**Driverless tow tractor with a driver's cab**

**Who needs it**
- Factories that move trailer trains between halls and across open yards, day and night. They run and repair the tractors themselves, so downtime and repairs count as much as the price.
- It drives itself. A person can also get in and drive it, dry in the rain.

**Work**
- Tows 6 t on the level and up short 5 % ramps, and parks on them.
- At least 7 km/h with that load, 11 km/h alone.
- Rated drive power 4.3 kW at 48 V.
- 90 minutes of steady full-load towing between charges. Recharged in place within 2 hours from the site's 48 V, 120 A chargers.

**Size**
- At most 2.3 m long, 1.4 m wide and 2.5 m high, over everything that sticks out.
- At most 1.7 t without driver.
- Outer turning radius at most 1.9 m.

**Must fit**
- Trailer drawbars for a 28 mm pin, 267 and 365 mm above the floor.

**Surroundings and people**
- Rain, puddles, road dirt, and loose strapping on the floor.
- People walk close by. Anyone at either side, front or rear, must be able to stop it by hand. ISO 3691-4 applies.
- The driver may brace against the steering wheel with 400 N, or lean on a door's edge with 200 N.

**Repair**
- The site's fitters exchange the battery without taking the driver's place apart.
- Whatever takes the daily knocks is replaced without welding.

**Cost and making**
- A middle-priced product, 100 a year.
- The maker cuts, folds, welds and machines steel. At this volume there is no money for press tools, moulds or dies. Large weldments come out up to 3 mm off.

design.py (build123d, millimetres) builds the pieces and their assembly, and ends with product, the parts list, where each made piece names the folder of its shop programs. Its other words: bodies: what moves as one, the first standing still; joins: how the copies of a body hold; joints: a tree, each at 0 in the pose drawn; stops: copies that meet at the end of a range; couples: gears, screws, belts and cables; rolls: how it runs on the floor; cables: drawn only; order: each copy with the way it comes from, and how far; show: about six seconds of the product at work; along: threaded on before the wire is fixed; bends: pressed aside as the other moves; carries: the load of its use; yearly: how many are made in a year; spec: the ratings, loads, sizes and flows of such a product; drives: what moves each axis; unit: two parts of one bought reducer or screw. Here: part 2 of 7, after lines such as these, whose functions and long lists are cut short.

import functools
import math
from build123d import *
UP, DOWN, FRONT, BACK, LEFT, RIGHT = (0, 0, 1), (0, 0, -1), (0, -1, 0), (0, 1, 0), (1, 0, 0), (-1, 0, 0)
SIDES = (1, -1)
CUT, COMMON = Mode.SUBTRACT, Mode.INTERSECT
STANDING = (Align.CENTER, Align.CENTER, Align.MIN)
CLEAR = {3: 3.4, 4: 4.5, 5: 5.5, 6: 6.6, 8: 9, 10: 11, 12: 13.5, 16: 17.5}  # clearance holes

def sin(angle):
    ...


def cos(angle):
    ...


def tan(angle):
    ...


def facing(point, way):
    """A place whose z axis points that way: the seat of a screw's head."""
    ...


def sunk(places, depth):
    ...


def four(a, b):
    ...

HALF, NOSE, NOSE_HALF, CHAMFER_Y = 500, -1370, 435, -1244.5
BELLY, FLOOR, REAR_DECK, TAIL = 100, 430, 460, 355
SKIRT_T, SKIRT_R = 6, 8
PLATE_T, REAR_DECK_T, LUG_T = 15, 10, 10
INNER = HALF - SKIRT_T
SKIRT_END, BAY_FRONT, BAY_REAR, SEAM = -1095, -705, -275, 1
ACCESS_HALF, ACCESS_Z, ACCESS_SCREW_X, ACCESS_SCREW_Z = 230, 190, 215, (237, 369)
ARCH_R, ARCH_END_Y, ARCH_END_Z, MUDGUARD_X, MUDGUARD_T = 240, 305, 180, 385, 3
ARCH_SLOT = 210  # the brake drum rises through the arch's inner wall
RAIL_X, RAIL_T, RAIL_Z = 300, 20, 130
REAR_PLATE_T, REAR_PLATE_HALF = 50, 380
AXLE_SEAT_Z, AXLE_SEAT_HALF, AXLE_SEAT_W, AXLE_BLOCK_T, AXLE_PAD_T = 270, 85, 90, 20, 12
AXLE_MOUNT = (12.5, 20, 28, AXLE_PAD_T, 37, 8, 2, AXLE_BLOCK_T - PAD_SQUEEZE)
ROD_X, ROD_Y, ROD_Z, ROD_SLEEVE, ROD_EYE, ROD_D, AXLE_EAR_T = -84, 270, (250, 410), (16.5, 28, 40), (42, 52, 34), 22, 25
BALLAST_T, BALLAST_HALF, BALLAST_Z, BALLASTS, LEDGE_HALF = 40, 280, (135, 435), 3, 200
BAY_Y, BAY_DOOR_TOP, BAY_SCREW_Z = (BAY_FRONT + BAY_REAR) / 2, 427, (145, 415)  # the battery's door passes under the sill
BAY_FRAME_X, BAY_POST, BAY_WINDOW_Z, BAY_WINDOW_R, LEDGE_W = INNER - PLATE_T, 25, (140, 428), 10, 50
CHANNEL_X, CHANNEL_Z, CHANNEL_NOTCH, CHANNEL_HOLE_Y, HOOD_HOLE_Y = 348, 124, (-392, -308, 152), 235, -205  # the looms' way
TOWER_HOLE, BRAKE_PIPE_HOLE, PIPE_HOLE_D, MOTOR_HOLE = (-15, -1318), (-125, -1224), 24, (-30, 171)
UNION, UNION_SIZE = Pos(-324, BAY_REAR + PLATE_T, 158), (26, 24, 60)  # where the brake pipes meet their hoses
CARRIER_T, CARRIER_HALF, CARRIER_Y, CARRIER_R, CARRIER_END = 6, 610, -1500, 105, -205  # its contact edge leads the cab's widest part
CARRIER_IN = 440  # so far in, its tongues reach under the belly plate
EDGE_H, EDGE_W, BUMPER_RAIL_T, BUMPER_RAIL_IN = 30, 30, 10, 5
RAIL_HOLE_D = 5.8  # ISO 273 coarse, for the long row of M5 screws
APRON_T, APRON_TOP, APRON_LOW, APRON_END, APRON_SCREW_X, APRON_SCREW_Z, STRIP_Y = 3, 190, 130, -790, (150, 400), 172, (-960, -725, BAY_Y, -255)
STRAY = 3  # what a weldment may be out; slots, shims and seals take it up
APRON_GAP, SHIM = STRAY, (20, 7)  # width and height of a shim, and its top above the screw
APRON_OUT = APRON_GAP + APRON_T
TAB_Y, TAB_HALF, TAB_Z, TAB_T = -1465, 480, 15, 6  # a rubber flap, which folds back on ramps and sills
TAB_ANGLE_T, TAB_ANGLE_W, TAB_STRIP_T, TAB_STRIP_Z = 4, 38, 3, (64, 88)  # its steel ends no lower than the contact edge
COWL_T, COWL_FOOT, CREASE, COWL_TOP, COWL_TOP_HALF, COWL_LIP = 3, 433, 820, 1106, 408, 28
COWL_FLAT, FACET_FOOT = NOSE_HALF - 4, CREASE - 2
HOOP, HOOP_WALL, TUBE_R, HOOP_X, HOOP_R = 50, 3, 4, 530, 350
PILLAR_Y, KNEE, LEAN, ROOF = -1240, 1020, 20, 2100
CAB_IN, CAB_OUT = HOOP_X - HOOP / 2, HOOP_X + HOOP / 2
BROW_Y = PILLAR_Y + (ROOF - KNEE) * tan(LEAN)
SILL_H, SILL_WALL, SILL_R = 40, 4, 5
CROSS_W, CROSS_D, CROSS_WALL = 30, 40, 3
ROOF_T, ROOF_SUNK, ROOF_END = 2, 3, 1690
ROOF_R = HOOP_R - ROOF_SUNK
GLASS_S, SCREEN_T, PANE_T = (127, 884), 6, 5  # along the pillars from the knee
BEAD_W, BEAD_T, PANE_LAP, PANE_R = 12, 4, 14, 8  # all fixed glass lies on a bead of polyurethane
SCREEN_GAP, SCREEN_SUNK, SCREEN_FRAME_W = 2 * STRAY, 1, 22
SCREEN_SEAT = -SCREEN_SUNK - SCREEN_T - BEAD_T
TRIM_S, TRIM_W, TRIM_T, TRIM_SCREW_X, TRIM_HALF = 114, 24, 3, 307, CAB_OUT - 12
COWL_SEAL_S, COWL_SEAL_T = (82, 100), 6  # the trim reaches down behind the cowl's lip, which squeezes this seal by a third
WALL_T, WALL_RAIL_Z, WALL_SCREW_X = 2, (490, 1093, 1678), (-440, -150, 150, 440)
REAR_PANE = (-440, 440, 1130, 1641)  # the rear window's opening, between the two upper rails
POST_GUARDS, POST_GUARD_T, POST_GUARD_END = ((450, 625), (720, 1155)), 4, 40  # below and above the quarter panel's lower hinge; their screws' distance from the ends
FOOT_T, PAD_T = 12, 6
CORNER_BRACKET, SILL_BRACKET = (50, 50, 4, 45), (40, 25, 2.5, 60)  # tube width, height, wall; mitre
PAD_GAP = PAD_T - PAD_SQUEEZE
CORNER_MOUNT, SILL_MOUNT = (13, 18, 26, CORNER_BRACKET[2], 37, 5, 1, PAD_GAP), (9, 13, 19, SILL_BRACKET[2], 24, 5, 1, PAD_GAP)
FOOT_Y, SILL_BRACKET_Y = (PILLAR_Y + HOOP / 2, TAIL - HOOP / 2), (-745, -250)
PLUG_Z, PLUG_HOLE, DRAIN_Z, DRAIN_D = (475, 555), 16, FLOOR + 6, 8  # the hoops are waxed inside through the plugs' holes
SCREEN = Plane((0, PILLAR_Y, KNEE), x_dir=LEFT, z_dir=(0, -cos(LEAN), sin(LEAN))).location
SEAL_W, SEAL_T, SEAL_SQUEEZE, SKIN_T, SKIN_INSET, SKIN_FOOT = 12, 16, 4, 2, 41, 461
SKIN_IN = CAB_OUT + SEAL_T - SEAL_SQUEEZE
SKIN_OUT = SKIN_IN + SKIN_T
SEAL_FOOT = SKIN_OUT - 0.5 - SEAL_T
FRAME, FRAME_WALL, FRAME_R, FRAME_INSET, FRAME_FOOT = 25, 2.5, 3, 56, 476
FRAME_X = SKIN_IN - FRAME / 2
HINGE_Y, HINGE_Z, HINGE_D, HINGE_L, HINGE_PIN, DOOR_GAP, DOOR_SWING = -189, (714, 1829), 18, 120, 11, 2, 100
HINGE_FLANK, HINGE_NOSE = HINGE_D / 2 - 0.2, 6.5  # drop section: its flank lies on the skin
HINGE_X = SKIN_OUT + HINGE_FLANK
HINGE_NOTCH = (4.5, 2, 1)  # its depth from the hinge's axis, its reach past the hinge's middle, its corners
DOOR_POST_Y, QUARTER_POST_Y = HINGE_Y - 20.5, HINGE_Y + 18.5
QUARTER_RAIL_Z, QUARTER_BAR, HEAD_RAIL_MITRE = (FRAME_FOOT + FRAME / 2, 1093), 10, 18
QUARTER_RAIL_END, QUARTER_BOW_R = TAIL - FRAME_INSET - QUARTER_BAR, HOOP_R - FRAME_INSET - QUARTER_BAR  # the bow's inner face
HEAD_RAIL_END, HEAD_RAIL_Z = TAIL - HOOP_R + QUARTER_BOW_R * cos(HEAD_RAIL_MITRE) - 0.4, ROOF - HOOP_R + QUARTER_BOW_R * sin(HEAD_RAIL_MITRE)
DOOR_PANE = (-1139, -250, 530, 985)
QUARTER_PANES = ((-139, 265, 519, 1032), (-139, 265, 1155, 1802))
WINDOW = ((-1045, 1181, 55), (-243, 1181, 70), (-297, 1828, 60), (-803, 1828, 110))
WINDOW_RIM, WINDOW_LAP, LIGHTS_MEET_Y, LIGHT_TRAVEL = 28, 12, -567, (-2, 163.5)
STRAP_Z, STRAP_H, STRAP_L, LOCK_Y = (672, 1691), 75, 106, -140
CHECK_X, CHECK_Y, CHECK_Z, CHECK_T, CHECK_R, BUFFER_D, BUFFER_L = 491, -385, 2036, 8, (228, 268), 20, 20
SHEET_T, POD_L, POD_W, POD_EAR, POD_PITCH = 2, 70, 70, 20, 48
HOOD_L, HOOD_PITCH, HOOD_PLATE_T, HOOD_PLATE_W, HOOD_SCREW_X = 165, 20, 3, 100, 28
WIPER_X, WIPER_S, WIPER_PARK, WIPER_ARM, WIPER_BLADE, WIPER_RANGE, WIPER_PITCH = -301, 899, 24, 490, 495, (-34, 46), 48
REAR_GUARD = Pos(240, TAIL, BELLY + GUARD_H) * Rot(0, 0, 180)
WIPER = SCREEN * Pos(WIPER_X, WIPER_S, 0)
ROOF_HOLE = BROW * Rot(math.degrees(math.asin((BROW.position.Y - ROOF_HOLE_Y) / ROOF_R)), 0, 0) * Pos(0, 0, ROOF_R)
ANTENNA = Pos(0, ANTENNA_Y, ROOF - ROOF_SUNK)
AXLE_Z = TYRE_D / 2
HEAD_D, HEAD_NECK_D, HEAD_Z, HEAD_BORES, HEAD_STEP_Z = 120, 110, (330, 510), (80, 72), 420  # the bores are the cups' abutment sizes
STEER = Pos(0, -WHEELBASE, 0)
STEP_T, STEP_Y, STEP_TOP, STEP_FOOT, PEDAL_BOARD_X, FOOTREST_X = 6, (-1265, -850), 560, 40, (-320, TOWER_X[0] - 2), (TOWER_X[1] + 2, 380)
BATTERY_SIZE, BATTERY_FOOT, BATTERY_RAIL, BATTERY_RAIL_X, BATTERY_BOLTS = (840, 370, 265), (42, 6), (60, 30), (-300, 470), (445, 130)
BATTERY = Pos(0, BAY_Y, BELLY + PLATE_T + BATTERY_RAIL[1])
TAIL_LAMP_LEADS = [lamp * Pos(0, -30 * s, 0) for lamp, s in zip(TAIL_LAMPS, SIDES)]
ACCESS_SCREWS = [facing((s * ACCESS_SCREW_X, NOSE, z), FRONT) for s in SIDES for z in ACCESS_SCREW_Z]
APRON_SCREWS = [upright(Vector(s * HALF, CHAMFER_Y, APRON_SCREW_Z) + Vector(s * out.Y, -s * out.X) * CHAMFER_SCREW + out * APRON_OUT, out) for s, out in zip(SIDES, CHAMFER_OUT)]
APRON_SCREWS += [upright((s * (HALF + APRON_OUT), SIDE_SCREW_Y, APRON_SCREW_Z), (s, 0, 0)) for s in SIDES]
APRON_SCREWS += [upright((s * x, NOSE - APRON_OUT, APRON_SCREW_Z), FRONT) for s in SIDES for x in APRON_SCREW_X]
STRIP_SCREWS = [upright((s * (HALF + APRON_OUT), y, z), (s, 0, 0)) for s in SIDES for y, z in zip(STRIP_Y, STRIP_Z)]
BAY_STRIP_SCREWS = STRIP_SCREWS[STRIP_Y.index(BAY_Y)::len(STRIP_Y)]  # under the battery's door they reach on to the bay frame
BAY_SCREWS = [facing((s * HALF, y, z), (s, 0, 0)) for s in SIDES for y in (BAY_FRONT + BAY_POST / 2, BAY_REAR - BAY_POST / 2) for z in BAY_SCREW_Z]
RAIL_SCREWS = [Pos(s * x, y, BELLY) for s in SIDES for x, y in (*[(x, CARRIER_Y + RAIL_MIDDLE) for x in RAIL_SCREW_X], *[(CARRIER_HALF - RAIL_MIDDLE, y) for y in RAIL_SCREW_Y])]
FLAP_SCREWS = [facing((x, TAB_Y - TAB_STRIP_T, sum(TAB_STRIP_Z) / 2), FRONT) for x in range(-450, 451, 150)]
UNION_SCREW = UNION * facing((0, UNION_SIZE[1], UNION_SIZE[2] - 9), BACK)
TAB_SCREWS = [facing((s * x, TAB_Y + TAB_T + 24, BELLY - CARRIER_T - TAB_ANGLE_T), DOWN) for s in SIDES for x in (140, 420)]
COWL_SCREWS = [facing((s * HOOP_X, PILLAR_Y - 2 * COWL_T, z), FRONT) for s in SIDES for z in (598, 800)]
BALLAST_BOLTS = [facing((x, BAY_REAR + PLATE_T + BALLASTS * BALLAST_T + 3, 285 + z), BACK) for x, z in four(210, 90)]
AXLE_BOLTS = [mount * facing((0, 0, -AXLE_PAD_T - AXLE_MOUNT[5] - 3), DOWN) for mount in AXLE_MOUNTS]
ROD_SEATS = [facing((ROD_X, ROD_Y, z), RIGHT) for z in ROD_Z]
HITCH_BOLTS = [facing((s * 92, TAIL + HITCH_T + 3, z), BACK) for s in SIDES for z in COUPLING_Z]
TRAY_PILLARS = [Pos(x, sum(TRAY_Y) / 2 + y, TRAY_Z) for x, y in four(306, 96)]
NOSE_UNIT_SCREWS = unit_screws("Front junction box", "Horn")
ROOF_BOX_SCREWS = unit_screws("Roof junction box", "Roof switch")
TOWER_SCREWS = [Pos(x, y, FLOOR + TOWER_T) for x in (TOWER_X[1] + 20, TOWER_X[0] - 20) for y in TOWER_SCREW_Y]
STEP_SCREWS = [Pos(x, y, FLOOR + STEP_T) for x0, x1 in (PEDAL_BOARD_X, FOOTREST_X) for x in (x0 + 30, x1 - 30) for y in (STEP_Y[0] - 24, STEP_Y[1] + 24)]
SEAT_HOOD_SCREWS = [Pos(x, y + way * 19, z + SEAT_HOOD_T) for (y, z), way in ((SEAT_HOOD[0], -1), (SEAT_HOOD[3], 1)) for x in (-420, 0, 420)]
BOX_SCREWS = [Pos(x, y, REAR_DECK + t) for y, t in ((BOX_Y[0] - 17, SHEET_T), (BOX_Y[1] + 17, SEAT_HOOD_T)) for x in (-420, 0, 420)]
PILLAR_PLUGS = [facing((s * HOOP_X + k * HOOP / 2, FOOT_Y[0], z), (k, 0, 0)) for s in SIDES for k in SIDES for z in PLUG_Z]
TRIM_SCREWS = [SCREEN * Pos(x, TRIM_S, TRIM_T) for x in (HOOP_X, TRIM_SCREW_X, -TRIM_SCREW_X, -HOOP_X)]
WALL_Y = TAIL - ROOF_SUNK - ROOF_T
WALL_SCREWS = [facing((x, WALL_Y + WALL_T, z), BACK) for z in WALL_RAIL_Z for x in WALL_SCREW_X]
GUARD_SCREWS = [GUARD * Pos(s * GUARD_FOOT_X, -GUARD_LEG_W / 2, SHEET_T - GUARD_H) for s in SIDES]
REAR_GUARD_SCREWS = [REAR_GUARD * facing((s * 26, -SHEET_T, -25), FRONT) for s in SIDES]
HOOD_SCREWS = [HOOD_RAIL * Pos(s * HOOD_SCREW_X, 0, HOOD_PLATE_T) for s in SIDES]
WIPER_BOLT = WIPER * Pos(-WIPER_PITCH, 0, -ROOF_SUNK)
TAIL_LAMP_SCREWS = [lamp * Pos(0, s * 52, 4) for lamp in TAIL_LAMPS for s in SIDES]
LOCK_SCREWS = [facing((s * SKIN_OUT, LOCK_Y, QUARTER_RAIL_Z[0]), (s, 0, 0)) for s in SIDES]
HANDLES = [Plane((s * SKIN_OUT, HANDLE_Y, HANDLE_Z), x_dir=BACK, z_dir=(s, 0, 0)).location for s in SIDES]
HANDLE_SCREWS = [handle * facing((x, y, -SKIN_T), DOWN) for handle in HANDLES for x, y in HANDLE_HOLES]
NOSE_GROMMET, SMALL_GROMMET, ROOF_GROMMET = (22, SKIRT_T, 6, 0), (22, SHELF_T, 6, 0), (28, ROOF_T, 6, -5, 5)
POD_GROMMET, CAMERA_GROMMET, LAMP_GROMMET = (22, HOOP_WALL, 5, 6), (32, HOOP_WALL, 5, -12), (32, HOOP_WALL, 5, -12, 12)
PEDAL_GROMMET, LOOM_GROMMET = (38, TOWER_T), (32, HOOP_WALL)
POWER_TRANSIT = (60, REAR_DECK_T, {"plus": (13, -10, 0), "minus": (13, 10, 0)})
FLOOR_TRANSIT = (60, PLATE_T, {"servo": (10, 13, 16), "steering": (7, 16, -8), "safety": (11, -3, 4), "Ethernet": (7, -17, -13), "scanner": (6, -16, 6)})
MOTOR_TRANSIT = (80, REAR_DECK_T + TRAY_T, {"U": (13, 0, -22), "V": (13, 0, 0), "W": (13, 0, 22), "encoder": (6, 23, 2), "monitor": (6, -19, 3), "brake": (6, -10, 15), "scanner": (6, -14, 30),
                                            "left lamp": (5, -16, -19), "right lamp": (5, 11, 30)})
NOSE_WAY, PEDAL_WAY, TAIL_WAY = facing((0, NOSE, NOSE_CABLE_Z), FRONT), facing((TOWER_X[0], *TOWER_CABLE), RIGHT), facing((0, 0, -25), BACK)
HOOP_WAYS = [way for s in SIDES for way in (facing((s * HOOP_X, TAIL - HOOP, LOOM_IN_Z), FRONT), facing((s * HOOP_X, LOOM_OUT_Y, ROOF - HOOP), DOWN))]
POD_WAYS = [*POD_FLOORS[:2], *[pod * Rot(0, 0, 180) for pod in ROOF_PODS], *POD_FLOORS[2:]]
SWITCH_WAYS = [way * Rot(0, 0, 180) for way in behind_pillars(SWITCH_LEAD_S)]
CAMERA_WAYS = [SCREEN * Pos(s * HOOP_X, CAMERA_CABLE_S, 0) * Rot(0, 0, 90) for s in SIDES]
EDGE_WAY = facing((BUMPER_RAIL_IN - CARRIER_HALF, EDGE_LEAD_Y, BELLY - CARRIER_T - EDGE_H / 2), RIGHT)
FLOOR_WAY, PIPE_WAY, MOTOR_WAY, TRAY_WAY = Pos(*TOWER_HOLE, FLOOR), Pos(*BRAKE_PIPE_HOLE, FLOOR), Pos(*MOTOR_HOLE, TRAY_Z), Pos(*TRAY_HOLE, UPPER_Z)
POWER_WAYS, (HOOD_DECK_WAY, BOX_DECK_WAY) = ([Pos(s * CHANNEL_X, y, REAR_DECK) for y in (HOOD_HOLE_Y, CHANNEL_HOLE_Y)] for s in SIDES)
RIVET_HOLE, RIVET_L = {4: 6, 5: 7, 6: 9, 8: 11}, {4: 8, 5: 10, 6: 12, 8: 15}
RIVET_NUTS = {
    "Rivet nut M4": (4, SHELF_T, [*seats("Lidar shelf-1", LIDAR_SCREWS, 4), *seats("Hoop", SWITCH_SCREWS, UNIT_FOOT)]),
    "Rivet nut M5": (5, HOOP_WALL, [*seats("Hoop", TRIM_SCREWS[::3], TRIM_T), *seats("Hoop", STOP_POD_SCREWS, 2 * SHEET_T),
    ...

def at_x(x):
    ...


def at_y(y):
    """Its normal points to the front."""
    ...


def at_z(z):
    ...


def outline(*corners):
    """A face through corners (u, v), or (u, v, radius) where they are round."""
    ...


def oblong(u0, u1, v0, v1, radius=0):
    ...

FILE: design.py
def shifted(line, by):
    """The corners of a line that runs so far to the left of this one."""
    ways = [(Vector(*b[:2]) - Vector(*a[:2])).normalized() for a, b in zip(line, line[1:])]
    lefts = [Vector(-way.Y, way.X) for way in ways]
    return [tuple(Vector(*p[:2]) + (a + b) * (by / (1 + a.dot(b))))[:2] for p, a, b in zip(line, lefts[:1] + lefts, lefts + lefts[-1:])]


def folded(line, t, radius):
    """Section of folded sheet: the metal lies left of the line. A corner's third number is its own inside radius."""
    near, far = [p[:2] for p in line], shifted(line, t)
    for k in range(1, len(line) - 1):
        a, b, c = (Vector(*p[:2]) for p in line[k - 1:k + 2])
        r = line[k][2] if len(line[k]) == 3 else radius
        outer = (b - a).cross(c - b).Z > 0
        near[k], far[k] = (*near[k], r + t * outer), (*far[k], r + t * (not outer))
    return outline(*near, *far[::-1])


def tube(w, h, wall, radius=TUBE_R):
    with BuildSketch() as sketch:
        RectangleRounded(w, h, radius)
        RectangleRounded(w - 2 * wall, h - 2 * wall, max(radius - wall, 0.5), mode=CUT)
    return sketch.sketch


def pad(plane, sketch, amount, mode=Mode.ADD, both=False):
    extrude(plane * sketch, amount, dir=plane.z_dir, both=both, mode=mode)


def block(x0, x1, y0, y1, z0, z1, mode=Mode.ADD):
    with Locations(((x0 + x1) / 2, (y0 + y1) / 2, (z0 + z1) / 2)):
        Box(abs(x1 - x0), abs(y1 - y0), abs(z1 - z0), mode=mode)


def boss(plane, d, height, at=((0, 0),), mode=Mode.ADD):
    with Locations(*[plane.location * Pos(u, v, 0) for u, v in at]):
        Cylinder(d / 2, height, align=STANDING, mode=mode)


def drill(places, d, depth):
    with Locations(*places):
        Hole(d / 2, depth)


def slots(places, d, depth):
    """Slotted holes along each place's y, long enough for a weldment's stray either way."""
    with BuildSketch(mode=Mode.PRIVATE) as sketch:
        SlotCenterToCenter(2 * STRAY, d, 90)
    for place in places:
        pad(Plane(place), sketch.sketch, -depth, CUT)


def turned(*profile, mode=Mode.ADD, axis=Axis.Z):
    """Revolves corners (radius, z) about z."""
    revolve(Plane.XZ * outline(*profile), axis, mode=mode)


def tapped(places, d, depth):
    """Blind tapped holes: the thread, and the core drill three pitches deeper, with its point."""
    core, under = d - PITCH[d], depth + 3 * PITCH[d]
    drill(places, d, depth)
    drill(places, core, under)
    with Locations(*sunk(places, under)):
        Cone(core / 2, 0, core / 2 / tan(59), rotation=(180, 0, 0), align=STANDING, mode=CUT)


def rivet_holes(host, origin=Pos()):
    for d, wall, nuts in RIVET_NUTS.values():
        if places := [origin.inverse() * place for name, place in nuts if name == host]:
            drill(places, RIVET_HOLE[d], wall + 1)


PITCH = {3: 0.5, 4: 0.7, 5: 0.8, 6: 1, 8: 1.25, 10: 1.5, 12: 1.75, 16: 2, 20: 2.5}


def hoop_corners(inset, foot):
    """The cab's side outline, so far inside the hoop's outer face."""
    r = HOOP_R - inset
    return [(PILLAR_Y + inset, foot), (PILLAR_Y + inset, KNEE - inset * tan(LEAN / 2), r),
            (BROW_Y + inset * tan((90 - LEAN) / 2), ROOF - inset, r), (TAIL - inset, ROOF - inset, r), (TAIL - inset, foot)]


def nose_line(out, end):
    """The nose in plan, from the right side to the left, so far outside the skirt."""
    return shifted([(-HALF, end), (-HALF, CHAMFER_Y), (-NOSE_HALF, NOSE), (NOSE_HALF, NOSE), (HALF, CHAMFER_Y), (HALF, end)], -out)


def bumper_line(inset):
    return [(s * (CARRIER_HALF - inset), y) for s, y in ((-1, CARRIER_END), (-1, CARRIER_Y + inset), (1, CARRIER_Y + inset), (1, CARRIER_END))]


# ---------------------------------------------------------------- chassis
def make_nose_skirt():
    with BuildPart() as skirt:
        pad(at_z(BELLY), folded(nose_line(0, SKIRT_END), SKIRT_T, SKIRT_R), FLOOR - BELLY)
        block(-ACCESS_HALF, ACCESS_HALF, NOSE, NOSE + SKIRT_T, ACCESS_Z, FLOOR, CUT)
        drill(APRON_SCREWS, 6, APRON_OUT + SKIRT_T)
    return skirt.part


def make_access_plate():
    with BuildPart() as plate:
        pad(at_y(NOSE + SKIRT_T), oblong(SEAM - ACCESS_HALF, ACCESS_HALF - SEAM, ACCESS_Z + SEAM, FLOOR, 2), SKIRT_T)
        drill(ACCESS_SCREWS, CLEAR[8], SKIRT_T)
        drill([NOSE_WAY], *NOSE_GROMMET[:2])
    return plate.part


def make_access_lug():
    with BuildPart() as lug:
        pad(at_y(NOSE + SKIRT_T + LUG_T), oblong(ACCESS_SCREW_X - 35, ACCESS_SCREW_X + 35, ACCESS_SCREW_Z[0] - 20, ACCESS_SCREW_Z[1] + 20, 5), LUG_T)
        drill(ACCESS_SCREWS[:2], 8, SKIRT_T + LUG_T)
    return lug.part


def make_front_side():
    with BuildPart() as side:
        block(INNER, HALF, SKIRT_END + SEAM, BAY_FRONT, BELLY, FLOOR)
        drill(STRIP_SCREWS[:2], 6, APRON_OUT + SKIRT_T)
    return side.part


def make_bay_side():
    """The battery's door. It ends above the apron strip and under the sill; with its four screws out it comes straight off."""
    with BuildPart() as side:
        block(INNER, HALF, BAY_FRONT + SEAM, BAY_REAR - SEAM, APRON_LOW + SEAM, BAY_DOOR_TOP)
        drill(BAY_SCREWS[:4], CLEAR[6], SKIRT_T)
    return side.part


def make_bay_frame():
    """The side member across the battery bay: its top bar ties the decks together, and the battery slides through its window."""
    with BuildPart() as frame:
        pad(at_x(BAY_FRAME_X), outline((BAY_FRONT, BELLY), (BAY_REAR, BELLY), (BAY_REAR, REAR_DECK), (BAY_FRONT + 10, REAR_DECK), (BAY_FRONT, BAY_DOOR_TOP)), PLATE_T)
        pad(at_x(BAY_FRAME_X), oblong(BAY_FRONT + BAY_POST, BAY_REAR - BAY_POST, *BAY_WINDOW_Z, BAY_WINDOW_R), PLATE_T, CUT)
        drill(BAY_SCREWS[:4] + BAY_STRIP_SCREWS[:1], 6, APRON_OUT + SKIRT_T + PLATE_T)
    return frame.part


def make_rear_side():
    ear = FLOOR - FOOT_T - PAD_GAP - CORNER_BRACKET[1] - 6
    with BuildPart() as side:
        pad(at_x(INNER), outline((BAY_REAR, BELLY), (-ARCH_R, BELLY), (-ARCH_R, AXLE_Z), (ARCH_R, AXLE_Z), (ARCH_R, ARCH_END_Z), (ARCH_END_Y - 6, ARCH_END_Z),
                                 (ARCH_END_Y - 6, ear), (TAIL, ear), (TAIL, REAR_DECK), (BAY_REAR, REAR_DECK)), SKIRT_T)
        boss(at_x(INNER), 2 * ARCH_R, SKIRT_T, [(0, AXLE_Z)], CUT)
        drill(STRIP_SCREWS[3:4], 6, APRON_OUT + SKIRT_T)
    return side.part


def make_mudguard():
    with BuildPart() as guard:
        with BuildSketch(at_x(MUDGUARD_X)):
            with Locations((0, AXLE_Z)):
                Circle(ARCH_R + MUDGUARD_T)
                Circle(ARCH_R, mode=CUT)
                Rectangle(3 * ARCH_R, 2 * ARCH_R, align=(Align.CENTER, Align.MAX), mode=CUT)
                with GridLocations(2 * ARCH_R + MUDGUARD_T, 0, 2, 1):
                    Rectangle(MUDGUARD_T, AXLE_Z - ARCH_END_Z, align=(Align.CENTER, Align.MAX))
        extrude(amount=INNER - MUDGUARD_X)
    return guard.part


def make_arch_wall():
    """It keeps the tyre's spray and stones off the looms under the deck."""
    r = ARCH_R + MUDGUARD_T
    with BuildPart() as wall:
        with BuildSketch(at_x(MUDGUARD_X)):
            with Locations((0, AXLE_Z)):
                Circle(r)
                Rectangle(2 * r, r, align=(Align.CENTER, Align.MAX), mode=CUT)
                Rectangle(2 * r, AXLE_Z - ARCH_END_Z, align=(Align.CENTER, Align.MAX))
                Circle(ARCH_SLOT / 2, mode=CUT)
                Rectangle(ARCH_SLOT, r, align=(Align.CENTER, Align.MAX), mode=CUT)
        extrude(amount=-MUDGUARD_T)
    return wall.part


def make_front_deck():
    line = nose_line(-SKIRT_T, BAY_FRONT)
    with BuildPart() as deck:
        pad(at_z(FLOOR - PLATE_T), outline(line[0], *[(*p, SKIRT_R + 2) for p in line[1:-1]], line[-1]), PLATE_T)
        drill([STEER * Pos(0, 0, FLOOR)], HEAD_NECK_D, PLATE_T)
        drill([FLOOR_WAY], *FLOOR_TRANSIT[:2])
        drill([Pos(*BRAKE_PIPE_HOLE, FLOOR)], PIPE_HOLE_D, PLATE_T)
        drill(TOWER_SCREWS + STEP_SCREWS, 8, PLATE_T + STEP_T)
        drill(SEAT_HOOD_SCREWS[:3], 6, PLATE_T + 5)
        drill(NOSE_UNIT_SCREWS, 5, PLATE_T + 5)
    return deck.part


def bulkhead(y, top):
    """Notches low down let the looms and the brake pipes pass under the battery."""
    with BuildPart() as wall:
        block(-INNER, INNER, y, y + PLATE_T, BELLY, top)
        pad(at_y(y + PLATE_T), oblong(*CHANNEL_NOTCH[:2], BELLY + PLATE_T, CHANNEL_NOTCH[2], 8), PLATE_T, CUT)
    return wall.part


def make_front_bulkhead():
    return bulkhead(BAY_FRONT - PLATE_T, FLOOR - PLATE_T)


def make_rear_bulkhead():
    with BuildPart() as wall:
        add(bulkhead(BAY_REAR, REAR_DECK - REAR_DECK_T))
        drill(BALLAST_BOLTS, 16, 200)
        drill([UNION_SCREW], 6, 60)
    return wall.part


def make_belly_plate():
    with BuildPart() as plate:
        block(-BAY_FRAME_X, BAY_FRAME_X, BAY_FRONT, BAY_REAR, BELLY, BELLY + PLATE_T)
        drill([Pos(x, BAY_Y + y, BELLY + PLATE_T) for x, y in four(200, 60)], 20, PLATE_T)  # drains
    return plate.part


def make_battery_rail():
    with BuildPart() as rail:
        block(*BATTERY_RAIL_X, -BATTERY_RAIL[0] / 2, BATTERY_RAIL[0] / 2, -BATTERY_RAIL[1], 0)
        drill([Pos(BATTERY_BOLTS[0], 0, 0)], 10, BATTERY_RAIL[1])
    return rail.part


def make_battery_ledge():
    """The battery's case stops against it, with its foot underneath."""
    x, z = -BATTERY_SIZE[0] / 2, BATTERY.position.Z + BATTERY_FOOT[1] + 0.5
    with BuildPart() as ledge:
        block(x - LEDGE_W, x, BAY_FRONT, BAY_REAR, z, z + LUG_T)
    return ledge.part


def make_frame_rail():
    notch = AXLE_SEAT_Z + RAIL_T
    with BuildPart() as rail:
        block(RAIL_X - RAIL_T / 2, RAIL_X + RAIL_T / 2, BAY_REAR + PLATE_T, TAIL - REAR_PLATE_T, RAIL_Z, REAR_DECK - REAR_DECK_T)
        block(RAIL_X - RAIL_T, RAIL_X + RAIL_T, -AXLE_SEAT_HALF, AXLE_SEAT_HALF, 0, notch, CUT)
    return rail.part


def make_axle_seat():
    with BuildPart() as seat:
        pad(at_z(AXLE_SEAT_Z), oblong(RAIL_X - AXLE_SEAT_W / 2, RAIL_X + AXLE_SEAT_W / 2, 0.5 - AXLE_SEAT_HALF, AXLE_SEAT_HALF - 0.5, 5), RAIL_T)
        drill(AXLE_BOLTS[:4], 12, 80)
    return seat.part


def make_axle_block():
    with BuildPart() as rubber:
        pad(at_z(AXLE_SEAT_Z - AXLE_BLOCK_T), oblong(RAIL_X - AXLE_SEAT_W / 2, RAIL_X + AXLE_SEAT_W / 2, 5 - AXLE_SEAT_HALF, AXLE_SEAT_HALF - 5, 8), AXLE_BLOCK_T)
        drill(AXLE_BOLTS[:4], AXLE_MOUNT[1] + 2, 80)
    return rubber.part


def make_rod_bracket():
    """In the corner between rear plate and deck."""
    y, top, z = TAIL - REAR_PLATE_T, REAR_DECK - REAR_DECK_T, ROD_Z[1]
    with BuildPart() as lug:
        pad(at_x(ROD_X), outline((ROD_Y - 30, z - 30, 25), (y, z - 50), (y, top - 10), (y - 10, top), (ROD_Y - 30, top)), RAIL_T)
        drill(ROD_SEATS[1:], 16, RAIL_T)
    return lug.part


def make_torque_rod():
    """The origin is on its lower seat."""
    (bore, outside, width), length = ROD_EYE, ROD_Z[1] - ROD_Z[0]
    side, eyes = at_x((width - ROD_SLEEVE[2]) / 2 - width), [(0, 0), (0, length)]
    with BuildPart() as rod:
        boss(side, outside, width, eyes)
        boss(Plane.XY, ROD_D, length, [(-ROD_SLEEVE[2] / 2, 0)])
        boss(side, bore, width, eyes, CUT)
    return rod.part


def make_rear_plate():
    with BuildPart() as plate:
        pad(at_y(TAIL), outline((-REAR_PLATE_HALF, RAIL_Z, 40), (REAR_PLATE_HALF, RAIL_Z, 40), (REAR_PLATE_HALF, REAR_DECK - REAR_DECK_T), (-REAR_PLATE_HALF, REAR_DECK - REAR_DECK_T)), REAR_PLATE_T)
        drill(HITCH_BOLTS, 16, 100)
        tapped(sunk(REAR_GUARD_SCREWS, SHEET_T), 6, 14)
        tapped(sunk(TAIL_LAMP_SCREWS, 4), 5, 12)
        drill([REAR_GUARD * facing((0, 0, -25), FRONT), *TAIL_LAMP_LEADS], 18, REAR_PLATE_T)
    return plate.part


def make_rear_deck():
    with BuildPart() as deck:
        block(-INNER, INNER, BAY_REAR, TAIL, REAR_DECK - REAR_DECK_T, REAR_DECK)
        drill([*POWER_WAYS, HOOD_DECK_WAY, BOX_DECK_WAY], *POWER_TRANSIT[:2])
        drill([MOTOR_WAY], *MOTOR_TRANSIT[:2])
        drill(SEAT_HOOD_SCREWS[3:] + BOX_SCREWS, 6, 20)
        drill(TRAY_PILLARS, 8, 20)
    return deck.part


def make_ballast_ledge():
    """The plates stand on it until their bolts are in."""
    with BuildPart() as ledge:
        block(-LEDGE_HALF, LEDGE_HALF, BAY_REAR + PLATE_T, BAY_REAR + PLATE_T + BALLASTS * BALLAST_T, BALLAST_Z[0] - LUG_T, BALLAST_Z[0])
    return ledge.part


def make_brake_union():
    w, d, h = UNION_SIZE
    with BuildPart() as union:
        pad(at_y(d), oblong(-w / 2, w / 2, 0, h, 3), d)
        drill([UNION.inverse() * UNION_SCREW], CLEAR[6], d)
    return union.part


def make_ballast():
    with BuildPart() as plate:
        pad(at_y(BAY_REAR + PLATE_T + BALLAST_T), oblong(-BALLAST_HALF, BALLAST_HALF, *BALLAST_Z, 20), BALLAST_T)
        drill(BALLAST_BOLTS, CLEAR[16], 200)
    return plate.part


def bracket(w, h, wall, mitre, hole):
    """A mitred stub of tube that stands out from the chassis; the origin is on its top, at the bolt."""
    with BuildPart() as stub:
        pad(at_x(HALF - HOOP_X), Pos(0, -h / 2) * tube(w, h, wall), CAB_OUT - HALF)
        split(bisect_by=Plane((HOOP / 2, 0, 0), z_dir=(-cos(mitre), 0, sin(mitre))))
        drill([Pos()], hole, wall + 1)
    return stub.part


def make_corner_bracket():
    return bracket(*CORNER_BRACKET, CORNER_MOUNT[2])


def make_sill_bracket():
    return bracket(*SILL_BRACKET, SILL_MOUNT[2])


def cab_pad(w, mount):
    with BuildPart() as rubber:
        pad(Plane.XY, oblong(3 - HOOP / 2, HOOP / 2 - 3, 4 - w / 2, w / 2 - 4, 4), PAD_T)
        boss(Plane.XY, mount[1] + 2, PAD_T, mode=CUT)
    return rubber.part


def make_corner_pad():
    return cab_pad(CORNER_BRACKET[0], CORNER_MOUNT)


def make_sill_pad():
    return cab_pad(SILL_BRACKET[0], SILL_MOUNT)


# ---------------------------------------------------------------- bumper and cowl
def make_bumper_carrier():
    a, b, c, d = bumper_line(0)
    with BuildPart() as carrier:
        pad(at_z(BELLY - CARRIER_T), outline(a, (*b, CARRIER_R), (*c, CARRIER_R), d, *nose_line(-SKIRT_T, CARRIER_END)[::-1]), CARRIER_T)
        for s in SIDES:
            block(s * CARRIER_IN, s * HALF, BAY_FRONT, BAY_REAR, BELLY - CARRIER_T, BELLY)  # tongues that bear on the belly plate
        drill(TAB_SCREWS, 6, 20)
        drill(GUARD_SCREWS, 5, 20)
        drill(RAIL_SCREWS, RAIL_HOLE_D, CARRIER_T)
    return carrier.part


def make_bumper_rail():
    with BuildPart() as rail:
        pad(at_z(BELLY - CARRIER_T - EDGE_H), folded(bumper_line(BUMPER_RAIL_IN), BUMPER_RAIL_T, CARRIER_R - BUMPER_RAIL_IN - BUMPER_RAIL_T), EDGE_H)
        tapped(sunk(RAIL_SCREWS, CARRIER_T), 5, 12)
        drill([EDGE_WAY], 16, BUMPER_RAIL_T)
    return rail.part


def make_contact_edge():
    z = BELLY - CARRIER_T - EDGE_H / 2
    line = bumper_line(BUMPER_RAIL_IN)
    with BuildPart() as edge:
        with BuildLine(at_z(z)) as path:
            FilletPolyline(*line, radius=CARRIER_R - BUMPER_RAIL_IN)
        with BuildSketch(at_y(CARRIER_END)):
            with Locations((line[0][0], z)):
                add(outline((0, -EDGE_H / 2), (0, EDGE_H / 2), (-EDGE_W, EDGE_H / 2, 14), (-EDGE_W, -EDGE_H / 2, 14)))
        sweep(path=path.wire())
    return edge.part


def make_apron():
    with BuildPart() as apron:
        pad(at_z(BELLY), folded(nose_line(APRON_OUT, APRON_END), APRON_T, APRON_T), APRON_TOP - BELLY)
        pad(at_x(0), outline((SKIRT_END, APRON_TOP), (APRON_END, APRON_LOW), (APRON_END, APRON_TOP)), CAB_OUT, CUT, both=True)
        slots(APRON_SCREWS + STRIP_SCREWS[::len(STRIP_Y)], CLEAR[6], APRON_T)
    return apron.part


def make_apron_strip():
    with BuildPart() as strip:
        block(HALF + APRON_GAP, HALF + APRON_OUT, APRON_END + SEAM, -ARCH_R, BELLY, APRON_LOW)
        slots(STRIP_SCREWS[1:4], CLEAR[6], APRON_T)
    return strip.part


def make_shim():
    """It drops over its screw, between apron and chassis; thinner ones make up any other gap."""
    size, top = SHIM
    with BuildPart() as shim:
        pad(Plane.XY, oblong(top - size, top, -size / 2, size / 2, 2), APRON_GAP)
        boss(Plane.XY, CLEAR[6], APRON_GAP, mode=CUT)
        block(top - size, 0, -CLEAR[6] / 2, CLEAR[6] / 2, 0, APRON_GAP, CUT)
    return shim.part


def make_bumper_tab():
    top = TAB_STRIP_Z[1]
    with BuildPart() as tab:
        pad(at_y(TAB_Y + TAB_T), outline((-TAB_HALF, TAB_Z, 15), (TAB_HALF, TAB_Z, 15), (TAB_HALF, top), (-TAB_HALF, top)), TAB_T)
        drill(FLAP_SCREWS, CLEAR[5], TAB_STRIP_T + TAB_T)
    return tab.part


def make_tab_angle():
    y, top = TAB_Y + TAB_T, BELLY - CARRIER_T
    with BuildPart() as angle:
        pad(at_x(0), folded([(y + TAB_ANGLE_W, top), (y, top), (y, TAB_STRIP_Z[0])], TAB_ANGLE_T, TAB_ANGLE_T), TAB_HALF, both=True)
        drill(TAB_SCREWS, CLEAR[6], TAB_ANGLE_T)
        drill(FLAP_SCREWS, 5, 20)
    return angle.part


def make_tab_strip():
    with BuildPart() as strip:
        pad(at_y(TAB_Y), oblong(-TAB_HALF, TAB_HALF, *TAB_STRIP_Z, 3), TAB_STRIP_T)
        drill(FLAP_SCREWS, CLEAR[5], TAB_STRIP_T)
    return strip.part

def make_cowl():
    taper = [(COWL_FLAT, COWL_FOOT), (COWL_FLAT, FACET_FOOT), (COWL_TOP_HALF, COWL_TOP)]
    with BuildPart() as cowl:
        pad(at_x(0), folded([(CHAMFER_Y + COWL_LIP, COWL_TOP), (CHAMFER_Y, COWL_TOP), (NOSE, CREASE), (NOSE, COWL_FOOT)], COWL_T, COWL_T), COWL_FLAT, both=True)
        pad(at_y(PILLAR_Y + 100), outline(*taper, *[(-x, z) for x, z in taper[::-1]]), 300, COMMON)
        pad(at_z(COWL_FOOT), folded(nose_line(0, SKIRT_END)[1:-1], COWL_T, COWL_T), FACET_FOOT - COWL_FOOT)
    return cowl.part


def facet_corners(s):
    """The facet's inner face lies on the edges of the cowl, and on the wing."""
    return [Vector(s * COWL_FLAT, NOSE + COWL_T / 2, FACET_FOOT), Vector(s * (HALF - COWL_T + 0.5), PILLAR_Y - COWL_T, FACET_FOOT), Vector(s * COWL_TOP_HALF, PILLAR_Y - COWL_T, COWL_TOP)]


FACETS = [Plane(a, x_dir=b - a, z_dir=(b - a).cross(c - a)) for a, b, c in map(facet_corners, SIDES)]


def make_cowl_facet():
    corners = [FACETS[0].to_local_coords(corner) for corner in facet_corners(1)]
    with BuildPart() as facet:
        pad(Plane.XY, outline(*[(p.X, p.Y, 1) for p in corners]), COWL_T / 2, both=True)
    return facet.part


def make_cowl_wing():
    with BuildPart() as wing:
        pad(at_y(PILLAR_Y), outline((HALF - 8, COWL_FOOT), (CAB_OUT, COWL_FOOT, 3), (CAB_OUT, COWL_TOP, 3), (COWL_TOP_HALF + 1, COWL_TOP), (COWL_TOP_HALF + 1, COWL_TOP - 12), (HALF - 8, FACET_FOOT)), COWL_T)
        drill(COWL_SCREWS[:2], CLEAR[6], 2 * COWL_T)
    return wing.part


def make_wing_strip():
    with BuildPart() as strip:
        pad(at_y(PILLAR_Y - COWL_T), oblong(CAB_IN, CAB_OUT, COWL_FOOT, FACET_FOOT, 3), COWL_T)
        drill(COWL_SCREWS[:2], CLEAR[6], COWL_T)
    return strip.part


def make_wing_cap():
    """It carries the cowl's lip on across the pillar."""
    with BuildPart() as cap:
        block(COWL_TOP_HALF + 1, CAB_OUT, PILLAR_Y, CHAMFER_Y + COWL_LIP, COWL_TOP - COWL_T, COWL_TOP)
    return cap.part


def make_cowl_seal():
    with BuildPart() as seal:
        pad(Plane(SCREEN).offset(TRIM_T), oblong(-TRIM_HALF, TRIM_HALF, *COWL_SEAL_S), COWL_SEAL_T)
    return seal.part


# ---------------------------------------------------------------- cab
def make_hoop():
    """One hoop serves both sides: every hole lies on its middle plane, or goes through both side walls."""
    with BuildPart() as hoop:
        with BuildLine(at_x(HOOP_X)) as path:
            FilletPolyline(*[corner[:2] for corner in hoop_corners(HOOP / 2, FLOOR)], radius=HOOP_R - HOOP / 2)
        sweep(Pos(HOOP_X, FOOT_Y[0], FLOOR) * tube(HOOP, HOOP, HOOP_WALL), path.wire())
        rivet_holes("Hoop-1")
        drill([*POD_WAYS[::2], SWITCH_WAYS[0]], POD_GROMMET[0], 6)  # cable ways
        drill([*HOOP_WAYS[:2], CAMERA_WAYS[0]], LOOM_GROMMET[0], 6)
        drill(PILLAR_PLUGS[:2], PLUG_HOLE, HOOP)
        drill([facing((CAB_OUT, y, DRAIN_Z), LEFT) for y in FOOT_Y], DRAIN_D, HOOP)  # drains
    return hoop.part


def make_sill():
    with BuildPart() as sill:
        pad(at_y(TAIL - HOOP), Pos(HOOP_X, FLOOR + SILL_H / 2) * tube(HOOP, SILL_H, SILL_WALL, SILL_R), TAIL - PILLAR_Y - 2 * HOOP)
        rivet_holes("Sill-1")
    return sill.part


def make_cab_foot():
    with BuildPart() as foot:
        pad(Plane.XY, oblong(-HOOP / 2, HOOP / 2, -HOOP / 2, HOOP / 2, TUBE_R), FOOT_T)
        boss(Plane.XY, 12, FOOT_T, mode=CUT)
    return foot.part


def cross_rail(*holes):
    """A tube between the hoops, its outer face on z = 0; holes: (x, y, diameter, outer or inner wall)."""
    with BuildPart() as rail:
        pad(at_x(0), Pos(0, -CROSS_D / 2) * tube(CROSS_W, CROSS_D, CROSS_WALL), CAB_IN, both=True)
        for x, y, d, wall in holes:
            drill([Pos(x, y, 0) if wall == "outer" else facing((x, y, -CROSS_D), DOWN)], d, CROSS_WALL + 1)
    return rail.part


def make_screen_rail():
    return cross_rail(*[(s * TRIM_SCREW_X, TRIM_S - GLASS_S[0] + CROSS_W / 2, RIVET_HOLE[5], "outer") for s in SIDES])


def make_header():
    return cross_rail(*[(x, 0, d, wall) for x, d in ((WIPER_X, 16.5), (WIPER_X - WIPER_PITCH, CLEAR[6])) for wall in ("outer", "inner")], (WIPER_X + WIPER_PITCH, 0, RIVET_HOLE[6], "inner"))


def make_hood_rail():
    return cross_rail(*[(s * HOOD_SCREW_X, 0, RIVET_HOLE[6], "outer") for s in SIDES])


def make_roof_rail():
    """The rear one carries the roof's units; the front one has cable ties in these holes."""
    return cross_rail(*[(screw.position.X, 0, RIVET_HOLE[5], "inner") for screw in ROOF_BOX_SCREWS])


def make_wall_rail():
    return cross_rail(*[(x, 0, RIVET_HOLE[6], "outer") for x in WALL_SCREW_X])


def make_roof():
    start = (SCREEN * Pos(0, GLASS_S[1], -ROOF_SUNK)).position
    corners = hoop_corners(ROOF_SUNK, ROOF_END)
    with BuildPart() as roof:
        pad(at_x(0), folded([corners[4], corners[3][:2], corners[2][:2], (start.Y, start.Z)], ROOF_T, ROOF_R - ROOF_T), CAB_IN, both=True)
        drill([WIPER], 17, 10)
        drill([*HOOD_SCREWS, WIPER_BOLT], CLEAR[6], 10)
        drill([ROOF_HOLE * Pos(0, 0, 1)], ROOF_GROMMET[0], 6)
        drill([ANTENNA], 16.5, 6)
    return roof.part


def screen_line(inset, radius):
    """So far inside the opening between pillars, screen rail and header."""
    return oblong(inset - CAB_IN, CAB_IN - inset, GLASS_S[0] + inset, GLASS_S[1] - inset, radius)


def make_screen_frame():
    with BuildPart() as frame:
        pad(Plane(SCREEN).offset(SCREEN_SEAT), screen_line(0, 3), -SHEET_T)
        pad(Plane(SCREEN).offset(SCREEN_SEAT), screen_line(SCREEN_FRAME_W, PANE_R), -SHEET_T, CUT)
    return frame.part


def make_screen_bead():
    """It lies under the glass, and fills the joint round it."""
    seat = Plane(SCREEN).offset(SCREEN_SEAT)
    with BuildPart() as bead:
        pad(seat, screen_line(0, 3), BEAD_T + SCREEN_T)
        pad(seat, screen_line(SCREEN_GAP + BEAD_W, PANE_R), BEAD_T, CUT)
        pad(seat.offset(BEAD_T), screen_line(SCREEN_GAP, PANE_R), SCREEN_T, CUT)
    return bead.part


def make_windscreen():
    with BuildPart() as glass:
        pad(Plane(SCREEN).offset(SCREEN_SEAT + BEAD_T), screen_line(SCREEN_GAP, PANE_R), SCREEN_T)
    return glass.part


def make_screen_trim():
    with BuildPart() as trim:
        pad(Plane(SCREEN), oblong(-TRIM_HALF, TRIM_HALF, COWL_SEAL_S[0], TRIM_S + TRIM_W / 2, 2), TRIM_T)
        drill(TRIM_SCREWS, CLEAR[5], TRIM_T)
    return trim.part


def make_rear_wall():
    with BuildPart() as wall:
        pad(at_y(WALL_Y + WALL_T), oblong(2 - CAB_IN, CAB_IN - 2, REAR_DECK + 5, ROOF_END - 1, 4), WALL_T)
        drill(WALL_SCREWS, CLEAR[6], WALL_T)
        pad(at_y(WALL_Y + WALL_T), oblong(*REAR_PANE, 3), WALL_T, CUT)
    return wall.part


def make_rear_pane():
    with BuildPart() as glass:
        pad(at_y(WALL_Y - BEAD_T), round_opening(REAR_PANE, PANE_LAP, PANE_R), PANE_T)
    return glass.part


def make_rear_bead():
    with BuildPart() as bead:
        pad(at_y(WALL_Y), round_opening(REAR_PANE, BEAD_W, PANE_R), BEAD_T)
        pad(at_y(WALL_Y), round_opening(REAR_PANE, 0, 3), BEAD_T, CUT)
    return bead.part


def post_guard(low, high):
    """An angle round a rear post's outer corner; the origin is on the post's rear face, at the guard's middle."""
    t, x, half = POST_GUARD_T, HOOP / 2 + 0.5, (high - low) / 2
    with BuildPart() as guard:
        pad(at_z(-half), folded([(2 - HOOP / 2, 0), (x, 0), (x, -34)], t, t), 2 * half)
        drill([facing((0, t, s * (half - POST_GUARD_END)), BACK) for s in SIDES], CLEAR[6], t)
    return guard.part


# ---------------------------------------------------------------- doors and quarter panels
def make_door_seal():
    """Drawn at its free height and without its hollow, so that its squeeze stands in hoop and skin"""
    with BuildPart() as seal:
        pad(at_x(SEAL_FOOT), outline(*hoop_corners(HOOP - SEAL_W, FLOOR + SILL_H - SEAL_W)), SEAL_T)
        pad(at_x(SEAL_FOOT), outline(*hoop_corners(HOOP, FLOOR + SILL_H)), SEAL_T, CUT)
    return seal.part


def window_line(inset):
    line = shifted([WINDOW[-1], *WINDOW, WINDOW[0]], inset)[1:-1]
    return outline(*[(*p, corner[2] - inset) for p, corner in zip(line, WINDOW)])


def hinge_notches(way):
    """Behind the barrels, a skin's edge is cut back from the half that isn't welded to it: the upper one (1) or the lower (-1)."""
    depth, past, radius = HINGE_NOTCH
    for z in HINGE_Z:
        ends = sorted((z - way * past, z + way * (HINGE_L / 2 - past)))
        pad(at_x(SKIN_IN), oblong(HINGE_Y - depth, HINGE_Y + depth, *ends, radius), SKIN_T, CUT)


def make_door_skin():
    with BuildPart() as skin:
        pad(at_x(SKIN_IN), outline(*hoop_corners(SKIN_INSET, SKIN_FOOT)), SKIN_T)
        block(SKIN_IN, SKIN_OUT, HINGE_Y - DOOR_GAP, TAIL, FLOOR, ROOF, CUT)
        hinge_notches(-1)
        pad(at_x(SKIN_IN), window_line(WINDOW_LAP), SKIN_T, CUT)
        pad(at_x(SKIN_IN), oblong(*DOOR_PANE, 3), SKIN_T, CUT)
        drill(HANDLES[:1], 20.5, SKIN_T)
        drill(HANDLE_SCREWS[:2], CLEAR[5], SKIN_T)
    return skin.part


def bow_line():
    foot, knee, brow = (corner[:2] for corner in hoop_corners(FRAME_INSET + FRAME / 2, FRAME_FOOT)[:3])
    return [foot, knee, brow, (DOOR_POST_Y - FRAME / 2, brow[1])]


def frame_tube():
    return tube(FRAME, FRAME, FRAME_WALL, FRAME_R)


def make_door_bow():
    with BuildPart() as bow:
        with BuildLine(at_x(FRAME_X)) as path:
            FilletPolyline(*bow_line(), radius=HOOP_R - FRAME_INSET - FRAME / 2)
        sweep(Pos(FRAME_X, *bow_line()[0]) * frame_tube(), path.wire())
        rivet_holes("Door bow-1")
    return bow.part


def make_side_post():
    with BuildPart() as post:
        pad(Plane.XY, frame_tube(), ROOF - FRAME_INSET - FRAME_FOOT)
    return post.part


def make_door_foot_rail():
    with BuildPart() as rail:
        pad(at_y(DOOR_POST_Y - FRAME / 2), Pos(FRAME_X, FRAME_FOOT + FRAME / 2) * frame_tube(), DOOR_POST_Y - 1.5 * FRAME - PILLAR_Y - FRAME_INSET)
    return rail.part


CHECK_PIN_R = math.hypot(HINGE_X - CHECK_X, HINGE_Y - CHECK_Y)
CHECK_HOOK = math.degrees(math.atan2(HINGE_X - CHECK_X, HINGE_Y - CHECK_Y) + math.asin(BUFFER_D / 2 / CHECK_PIN_R)) + DOOR_SWING


def make_check_arm():
    """An arc about the hinge; its hook meets the buffer when the door is open."""
    def ray(angle, r=400):
        return (-r * sin(angle), -r * cos(angle))
    bow = SKIN_IN - FRAME - HINGE_X
    with BuildPart() as arm:
        with BuildSketch():
            Circle(CHECK_R[1])
            Circle(CHECK_PIN_R - BUFFER_D, mode=CUT)
            with BuildSketch(mode=Mode.PRIVATE) as way:
                Circle(CHECK_R[0])
                add(outline((0, 0), ray(0), ray(60), ray(CHECK_HOOK)), mode=COMMON)
            add(way.sketch, mode=CUT)
            add(outline((0, 0), ray(0), ray(70), ray(CHECK_HOOK + 9)), mode=COMMON)
            add(outline((bow, -CHECK_R[0] - 10), (bow, -140), (bow - 10, -140), (bow - 28, -CHECK_R[0] - 10)))  # a long foot on the door's bow
            add(oblong(bow, 10, -400, 0), mode=CUT)
        extrude(amount=CHECK_T / 2, both=True)
    return arm.part


def make_check_lug():
    with BuildPart() as lug:
        pad(Plane.XY, outline((CAB_IN - CHECK_X, -40), (CAB_IN - CHECK_X, 40), (-18, 22, 8), (-18, -22, 8)), LUG_T)
        boss(Plane.XY, 10, LUG_T, mode=CUT)
    return lug.part


def make_post_seal():
    """Closes the joint between door and quarter panel."""
    with BuildPart() as seal:
        block(SKIN_IN - 18, SKIN_IN - 4, DOOR_POST_Y + FRAME / 2 - SEAL_SQUEEZE, QUARTER_POST_Y - FRAME / 2, FRAME_FOOT, ROOF - FRAME_INSET)
    return seal.part


def make_left_window_frame():
    with BuildPart() as frame:
        pad(at_x(SKIN_OUT), window_line(0), 4)
        pad(at_x(SKIN_OUT - 18), window_line(WINDOW_LAP + 0.4), 18)
        pad(at_x(SKIN_OUT - 18), window_line(WINDOW_RIM), 22, CUT)
        for x in (FIXED_LIGHT_X, SLIDING_LIGHT_X):
            pad(at_x(x - PANE_T / 2), window_line(WINDOW_RIM - 8), PANE_T, CUT)  # flocked channel
    return frame.part


def make_right_window_frame():
    with BuildPart() as frame:
        add(mirror(make_left_window_frame(), Plane.YZ, mode=Mode.PRIVATE))
    return frame.part


FIXED_LIGHT_X, SLIDING_LIGHT_X = SKIN_OUT - 3.5, SKIN_OUT - 11.5


def light(x, y0, y1):
    with BuildPart() as glass:
        pad(at_x(x - PANE_T / 2), window_line(WINDOW_RIM - 6), PANE_T)
        block(CAB_IN, HINGE_X, y0, y1, FLOOR, ROOF, COMMON)
    return glass.part


def make_fixed_light():
    return light(FIXED_LIGHT_X, PILLAR_Y, LIGHTS_MEET_Y)


def make_sliding_light():
    return light(SLIDING_LIGHT_X, LIGHTS_MEET_Y - 15, HINGE_Y)


def round_opening(opening, out, radius):
    y0, y1, z0, z1 = opening
    return oblong(y0 - out, y1 + out, z0 - out, z1 + out, radius)


def pane(opening):
    with BuildPart() as glass:
        pad(at_x(SKIN_IN - BEAD_T), round_opening(opening, PANE_LAP, PANE_R), -PANE_T)
    return glass.part


def pane_bead(opening):
    """Spacer buttons in it hold the glass off the skin while it cures; they are left off"""
    with BuildPart() as bead:
        pad(at_x(SKIN_IN), round_opening(opening, BEAD_W, PANE_R), -BEAD_T)
        pad(at_x(SKIN_IN), round_opening(opening, 0, 3), -BEAD_T, CUT)
    return bead.part


def make_door_pane():
    return pane(DOOR_PANE)


def make_lower_quarter_pane():
    return pane(QUARTER_PANES[0])


def make_upper_quarter_pane():
    return pane(QUARTER_PANES[1])


def make_quarter_skin():
    with BuildPart() as skin:
        pad(at_x(SKIN_IN), outline(*hoop_corners(SKIN_INSET, SKIN_FOOT)), SKIN_T)
        block(SKIN_IN, SKIN_OUT, PILLAR_Y, HINGE_Y + DOOR_GAP, FLOOR, ROOF, CUT)
        hinge_notches(1)
        for opening in QUARTER_PANES:
            pad(at_x(SKIN_IN), oblong(*opening, 3), SKIN_T, CUT)
        drill(LOCK_SCREWS[:1], CLEAR[8], SKIN_T)
    return skin.part


def quarter_bow_line():
    inset = FRAME_INSET + QUARTER_BAR / 2
    return [(TAIL - inset, FRAME_FOOT), (TAIL - inset, ROOF - inset), (QUARTER_POST_Y + FRAME / 2, ROOF - inset)]


def make_quarter_bow():
    """The panel's post on its hinge side: a flat bar on edge, which runs on round the curve to the front post."""
    with BuildPart() as bow:
        with BuildLine(at_x(FRAME_X)) as path:
            FilletPolyline(*quarter_bow_line(), radius=QUARTER_BOW_R + QUARTER_BAR / 2)
        sweep(Pos(FRAME_X, *quarter_bow_line()[0]) * oblong(-FRAME / 2, FRAME / 2, -QUARTER_BAR / 2, QUARTER_BAR / 2), path.wire())
    return bow.part


def make_quarter_head_rail():
    """Its rear end is mitred to the bow's curve."""
    with BuildPart() as rail:
        add(make_quarter_rail())
        split(bisect_by=Plane((0, HEAD_RAIL_END, 0), z_dir=(0, -cos(HEAD_RAIL_MITRE), -sin(HEAD_RAIL_MITRE))))
    return rail.part


def make_quarter_rail():
    with BuildPart() as rail:
        pad(at_y(QUARTER_RAIL_END), Pos(FRAME_X, 0) * frame_tube(), QUARTER_RAIL_END - QUARTER_POST_Y - FRAME / 2)
    return rail.part


def make_quarter_foot_rail():
    with BuildPart() as rail:
        add(make_quarter_rail())
        drill([facing((SKIN_IN, LOCK_Y, 0), LEFT)], CLEAR[8], FRAME)
    return rail.part


def make_quarter_lug():
    """The origin is on its screw; the slot sets the panel's squeeze on the seal."""
    t = FRAME_INSET - HOOP
    with BuildPart() as lug:
        pad(Plane.XY, oblong(-22, SKIN_IN - 4 - HOOP_X, QUARTER_POST_Y - FRAME / 2 + 3 - LOCK_Y, 14, 3), t / 2, both=True)
        slots([Pos(0, 0, t / 2) * Rot(0, 0, 90)], CLEAR[6], t)
    return lug.part


def make_lock_lug():
    with BuildPart() as lug:
        pad(at_x(SKIN_IN - FRAME - LUG_T), outline((LOCK_Y - 20, FLOOR + SILL_H), (LOCK_Y + 20, FLOOR + SILL_H), (LOCK_Y + 20, FRAME_FOOT + 30, 8), (LOCK_Y - 20, FRAME_FOOT + 30, 8)), LUG_T)
        drill(LOCK_SCREWS[:1], 8, 50)
    return lug.part


BARREL = Plane((0, 0, HINGE_D / 2), x_dir=LEFT, z_dir=BACK)  # the hinge as sold lies along y


def make_hinge_pin_half():
    with BuildPart() as half:
        boss(BARREL.offset(-HINGE_L / 2), HINGE_D, HINGE_L / 2 - 1)
        fillet(half.edges().filter_by(GeomType.CIRCLE).sort_by(Axis.Y)[0], HINGE_NOSE)
        pad(BARREL.offset(-1), oblong(0, HINGE_FLANK, 0, HINGE_FLANK), HINGE_NOSE + 2 - HINGE_L / 2)
        boss(BARREL.offset(-2), HINGE_PIN, 45)
        chamfer(half.edges().filter_by(GeomType.CIRCLE).sort_by(Axis.Y)[-1], 0.15 * HINGE_PIN)
    return half.part
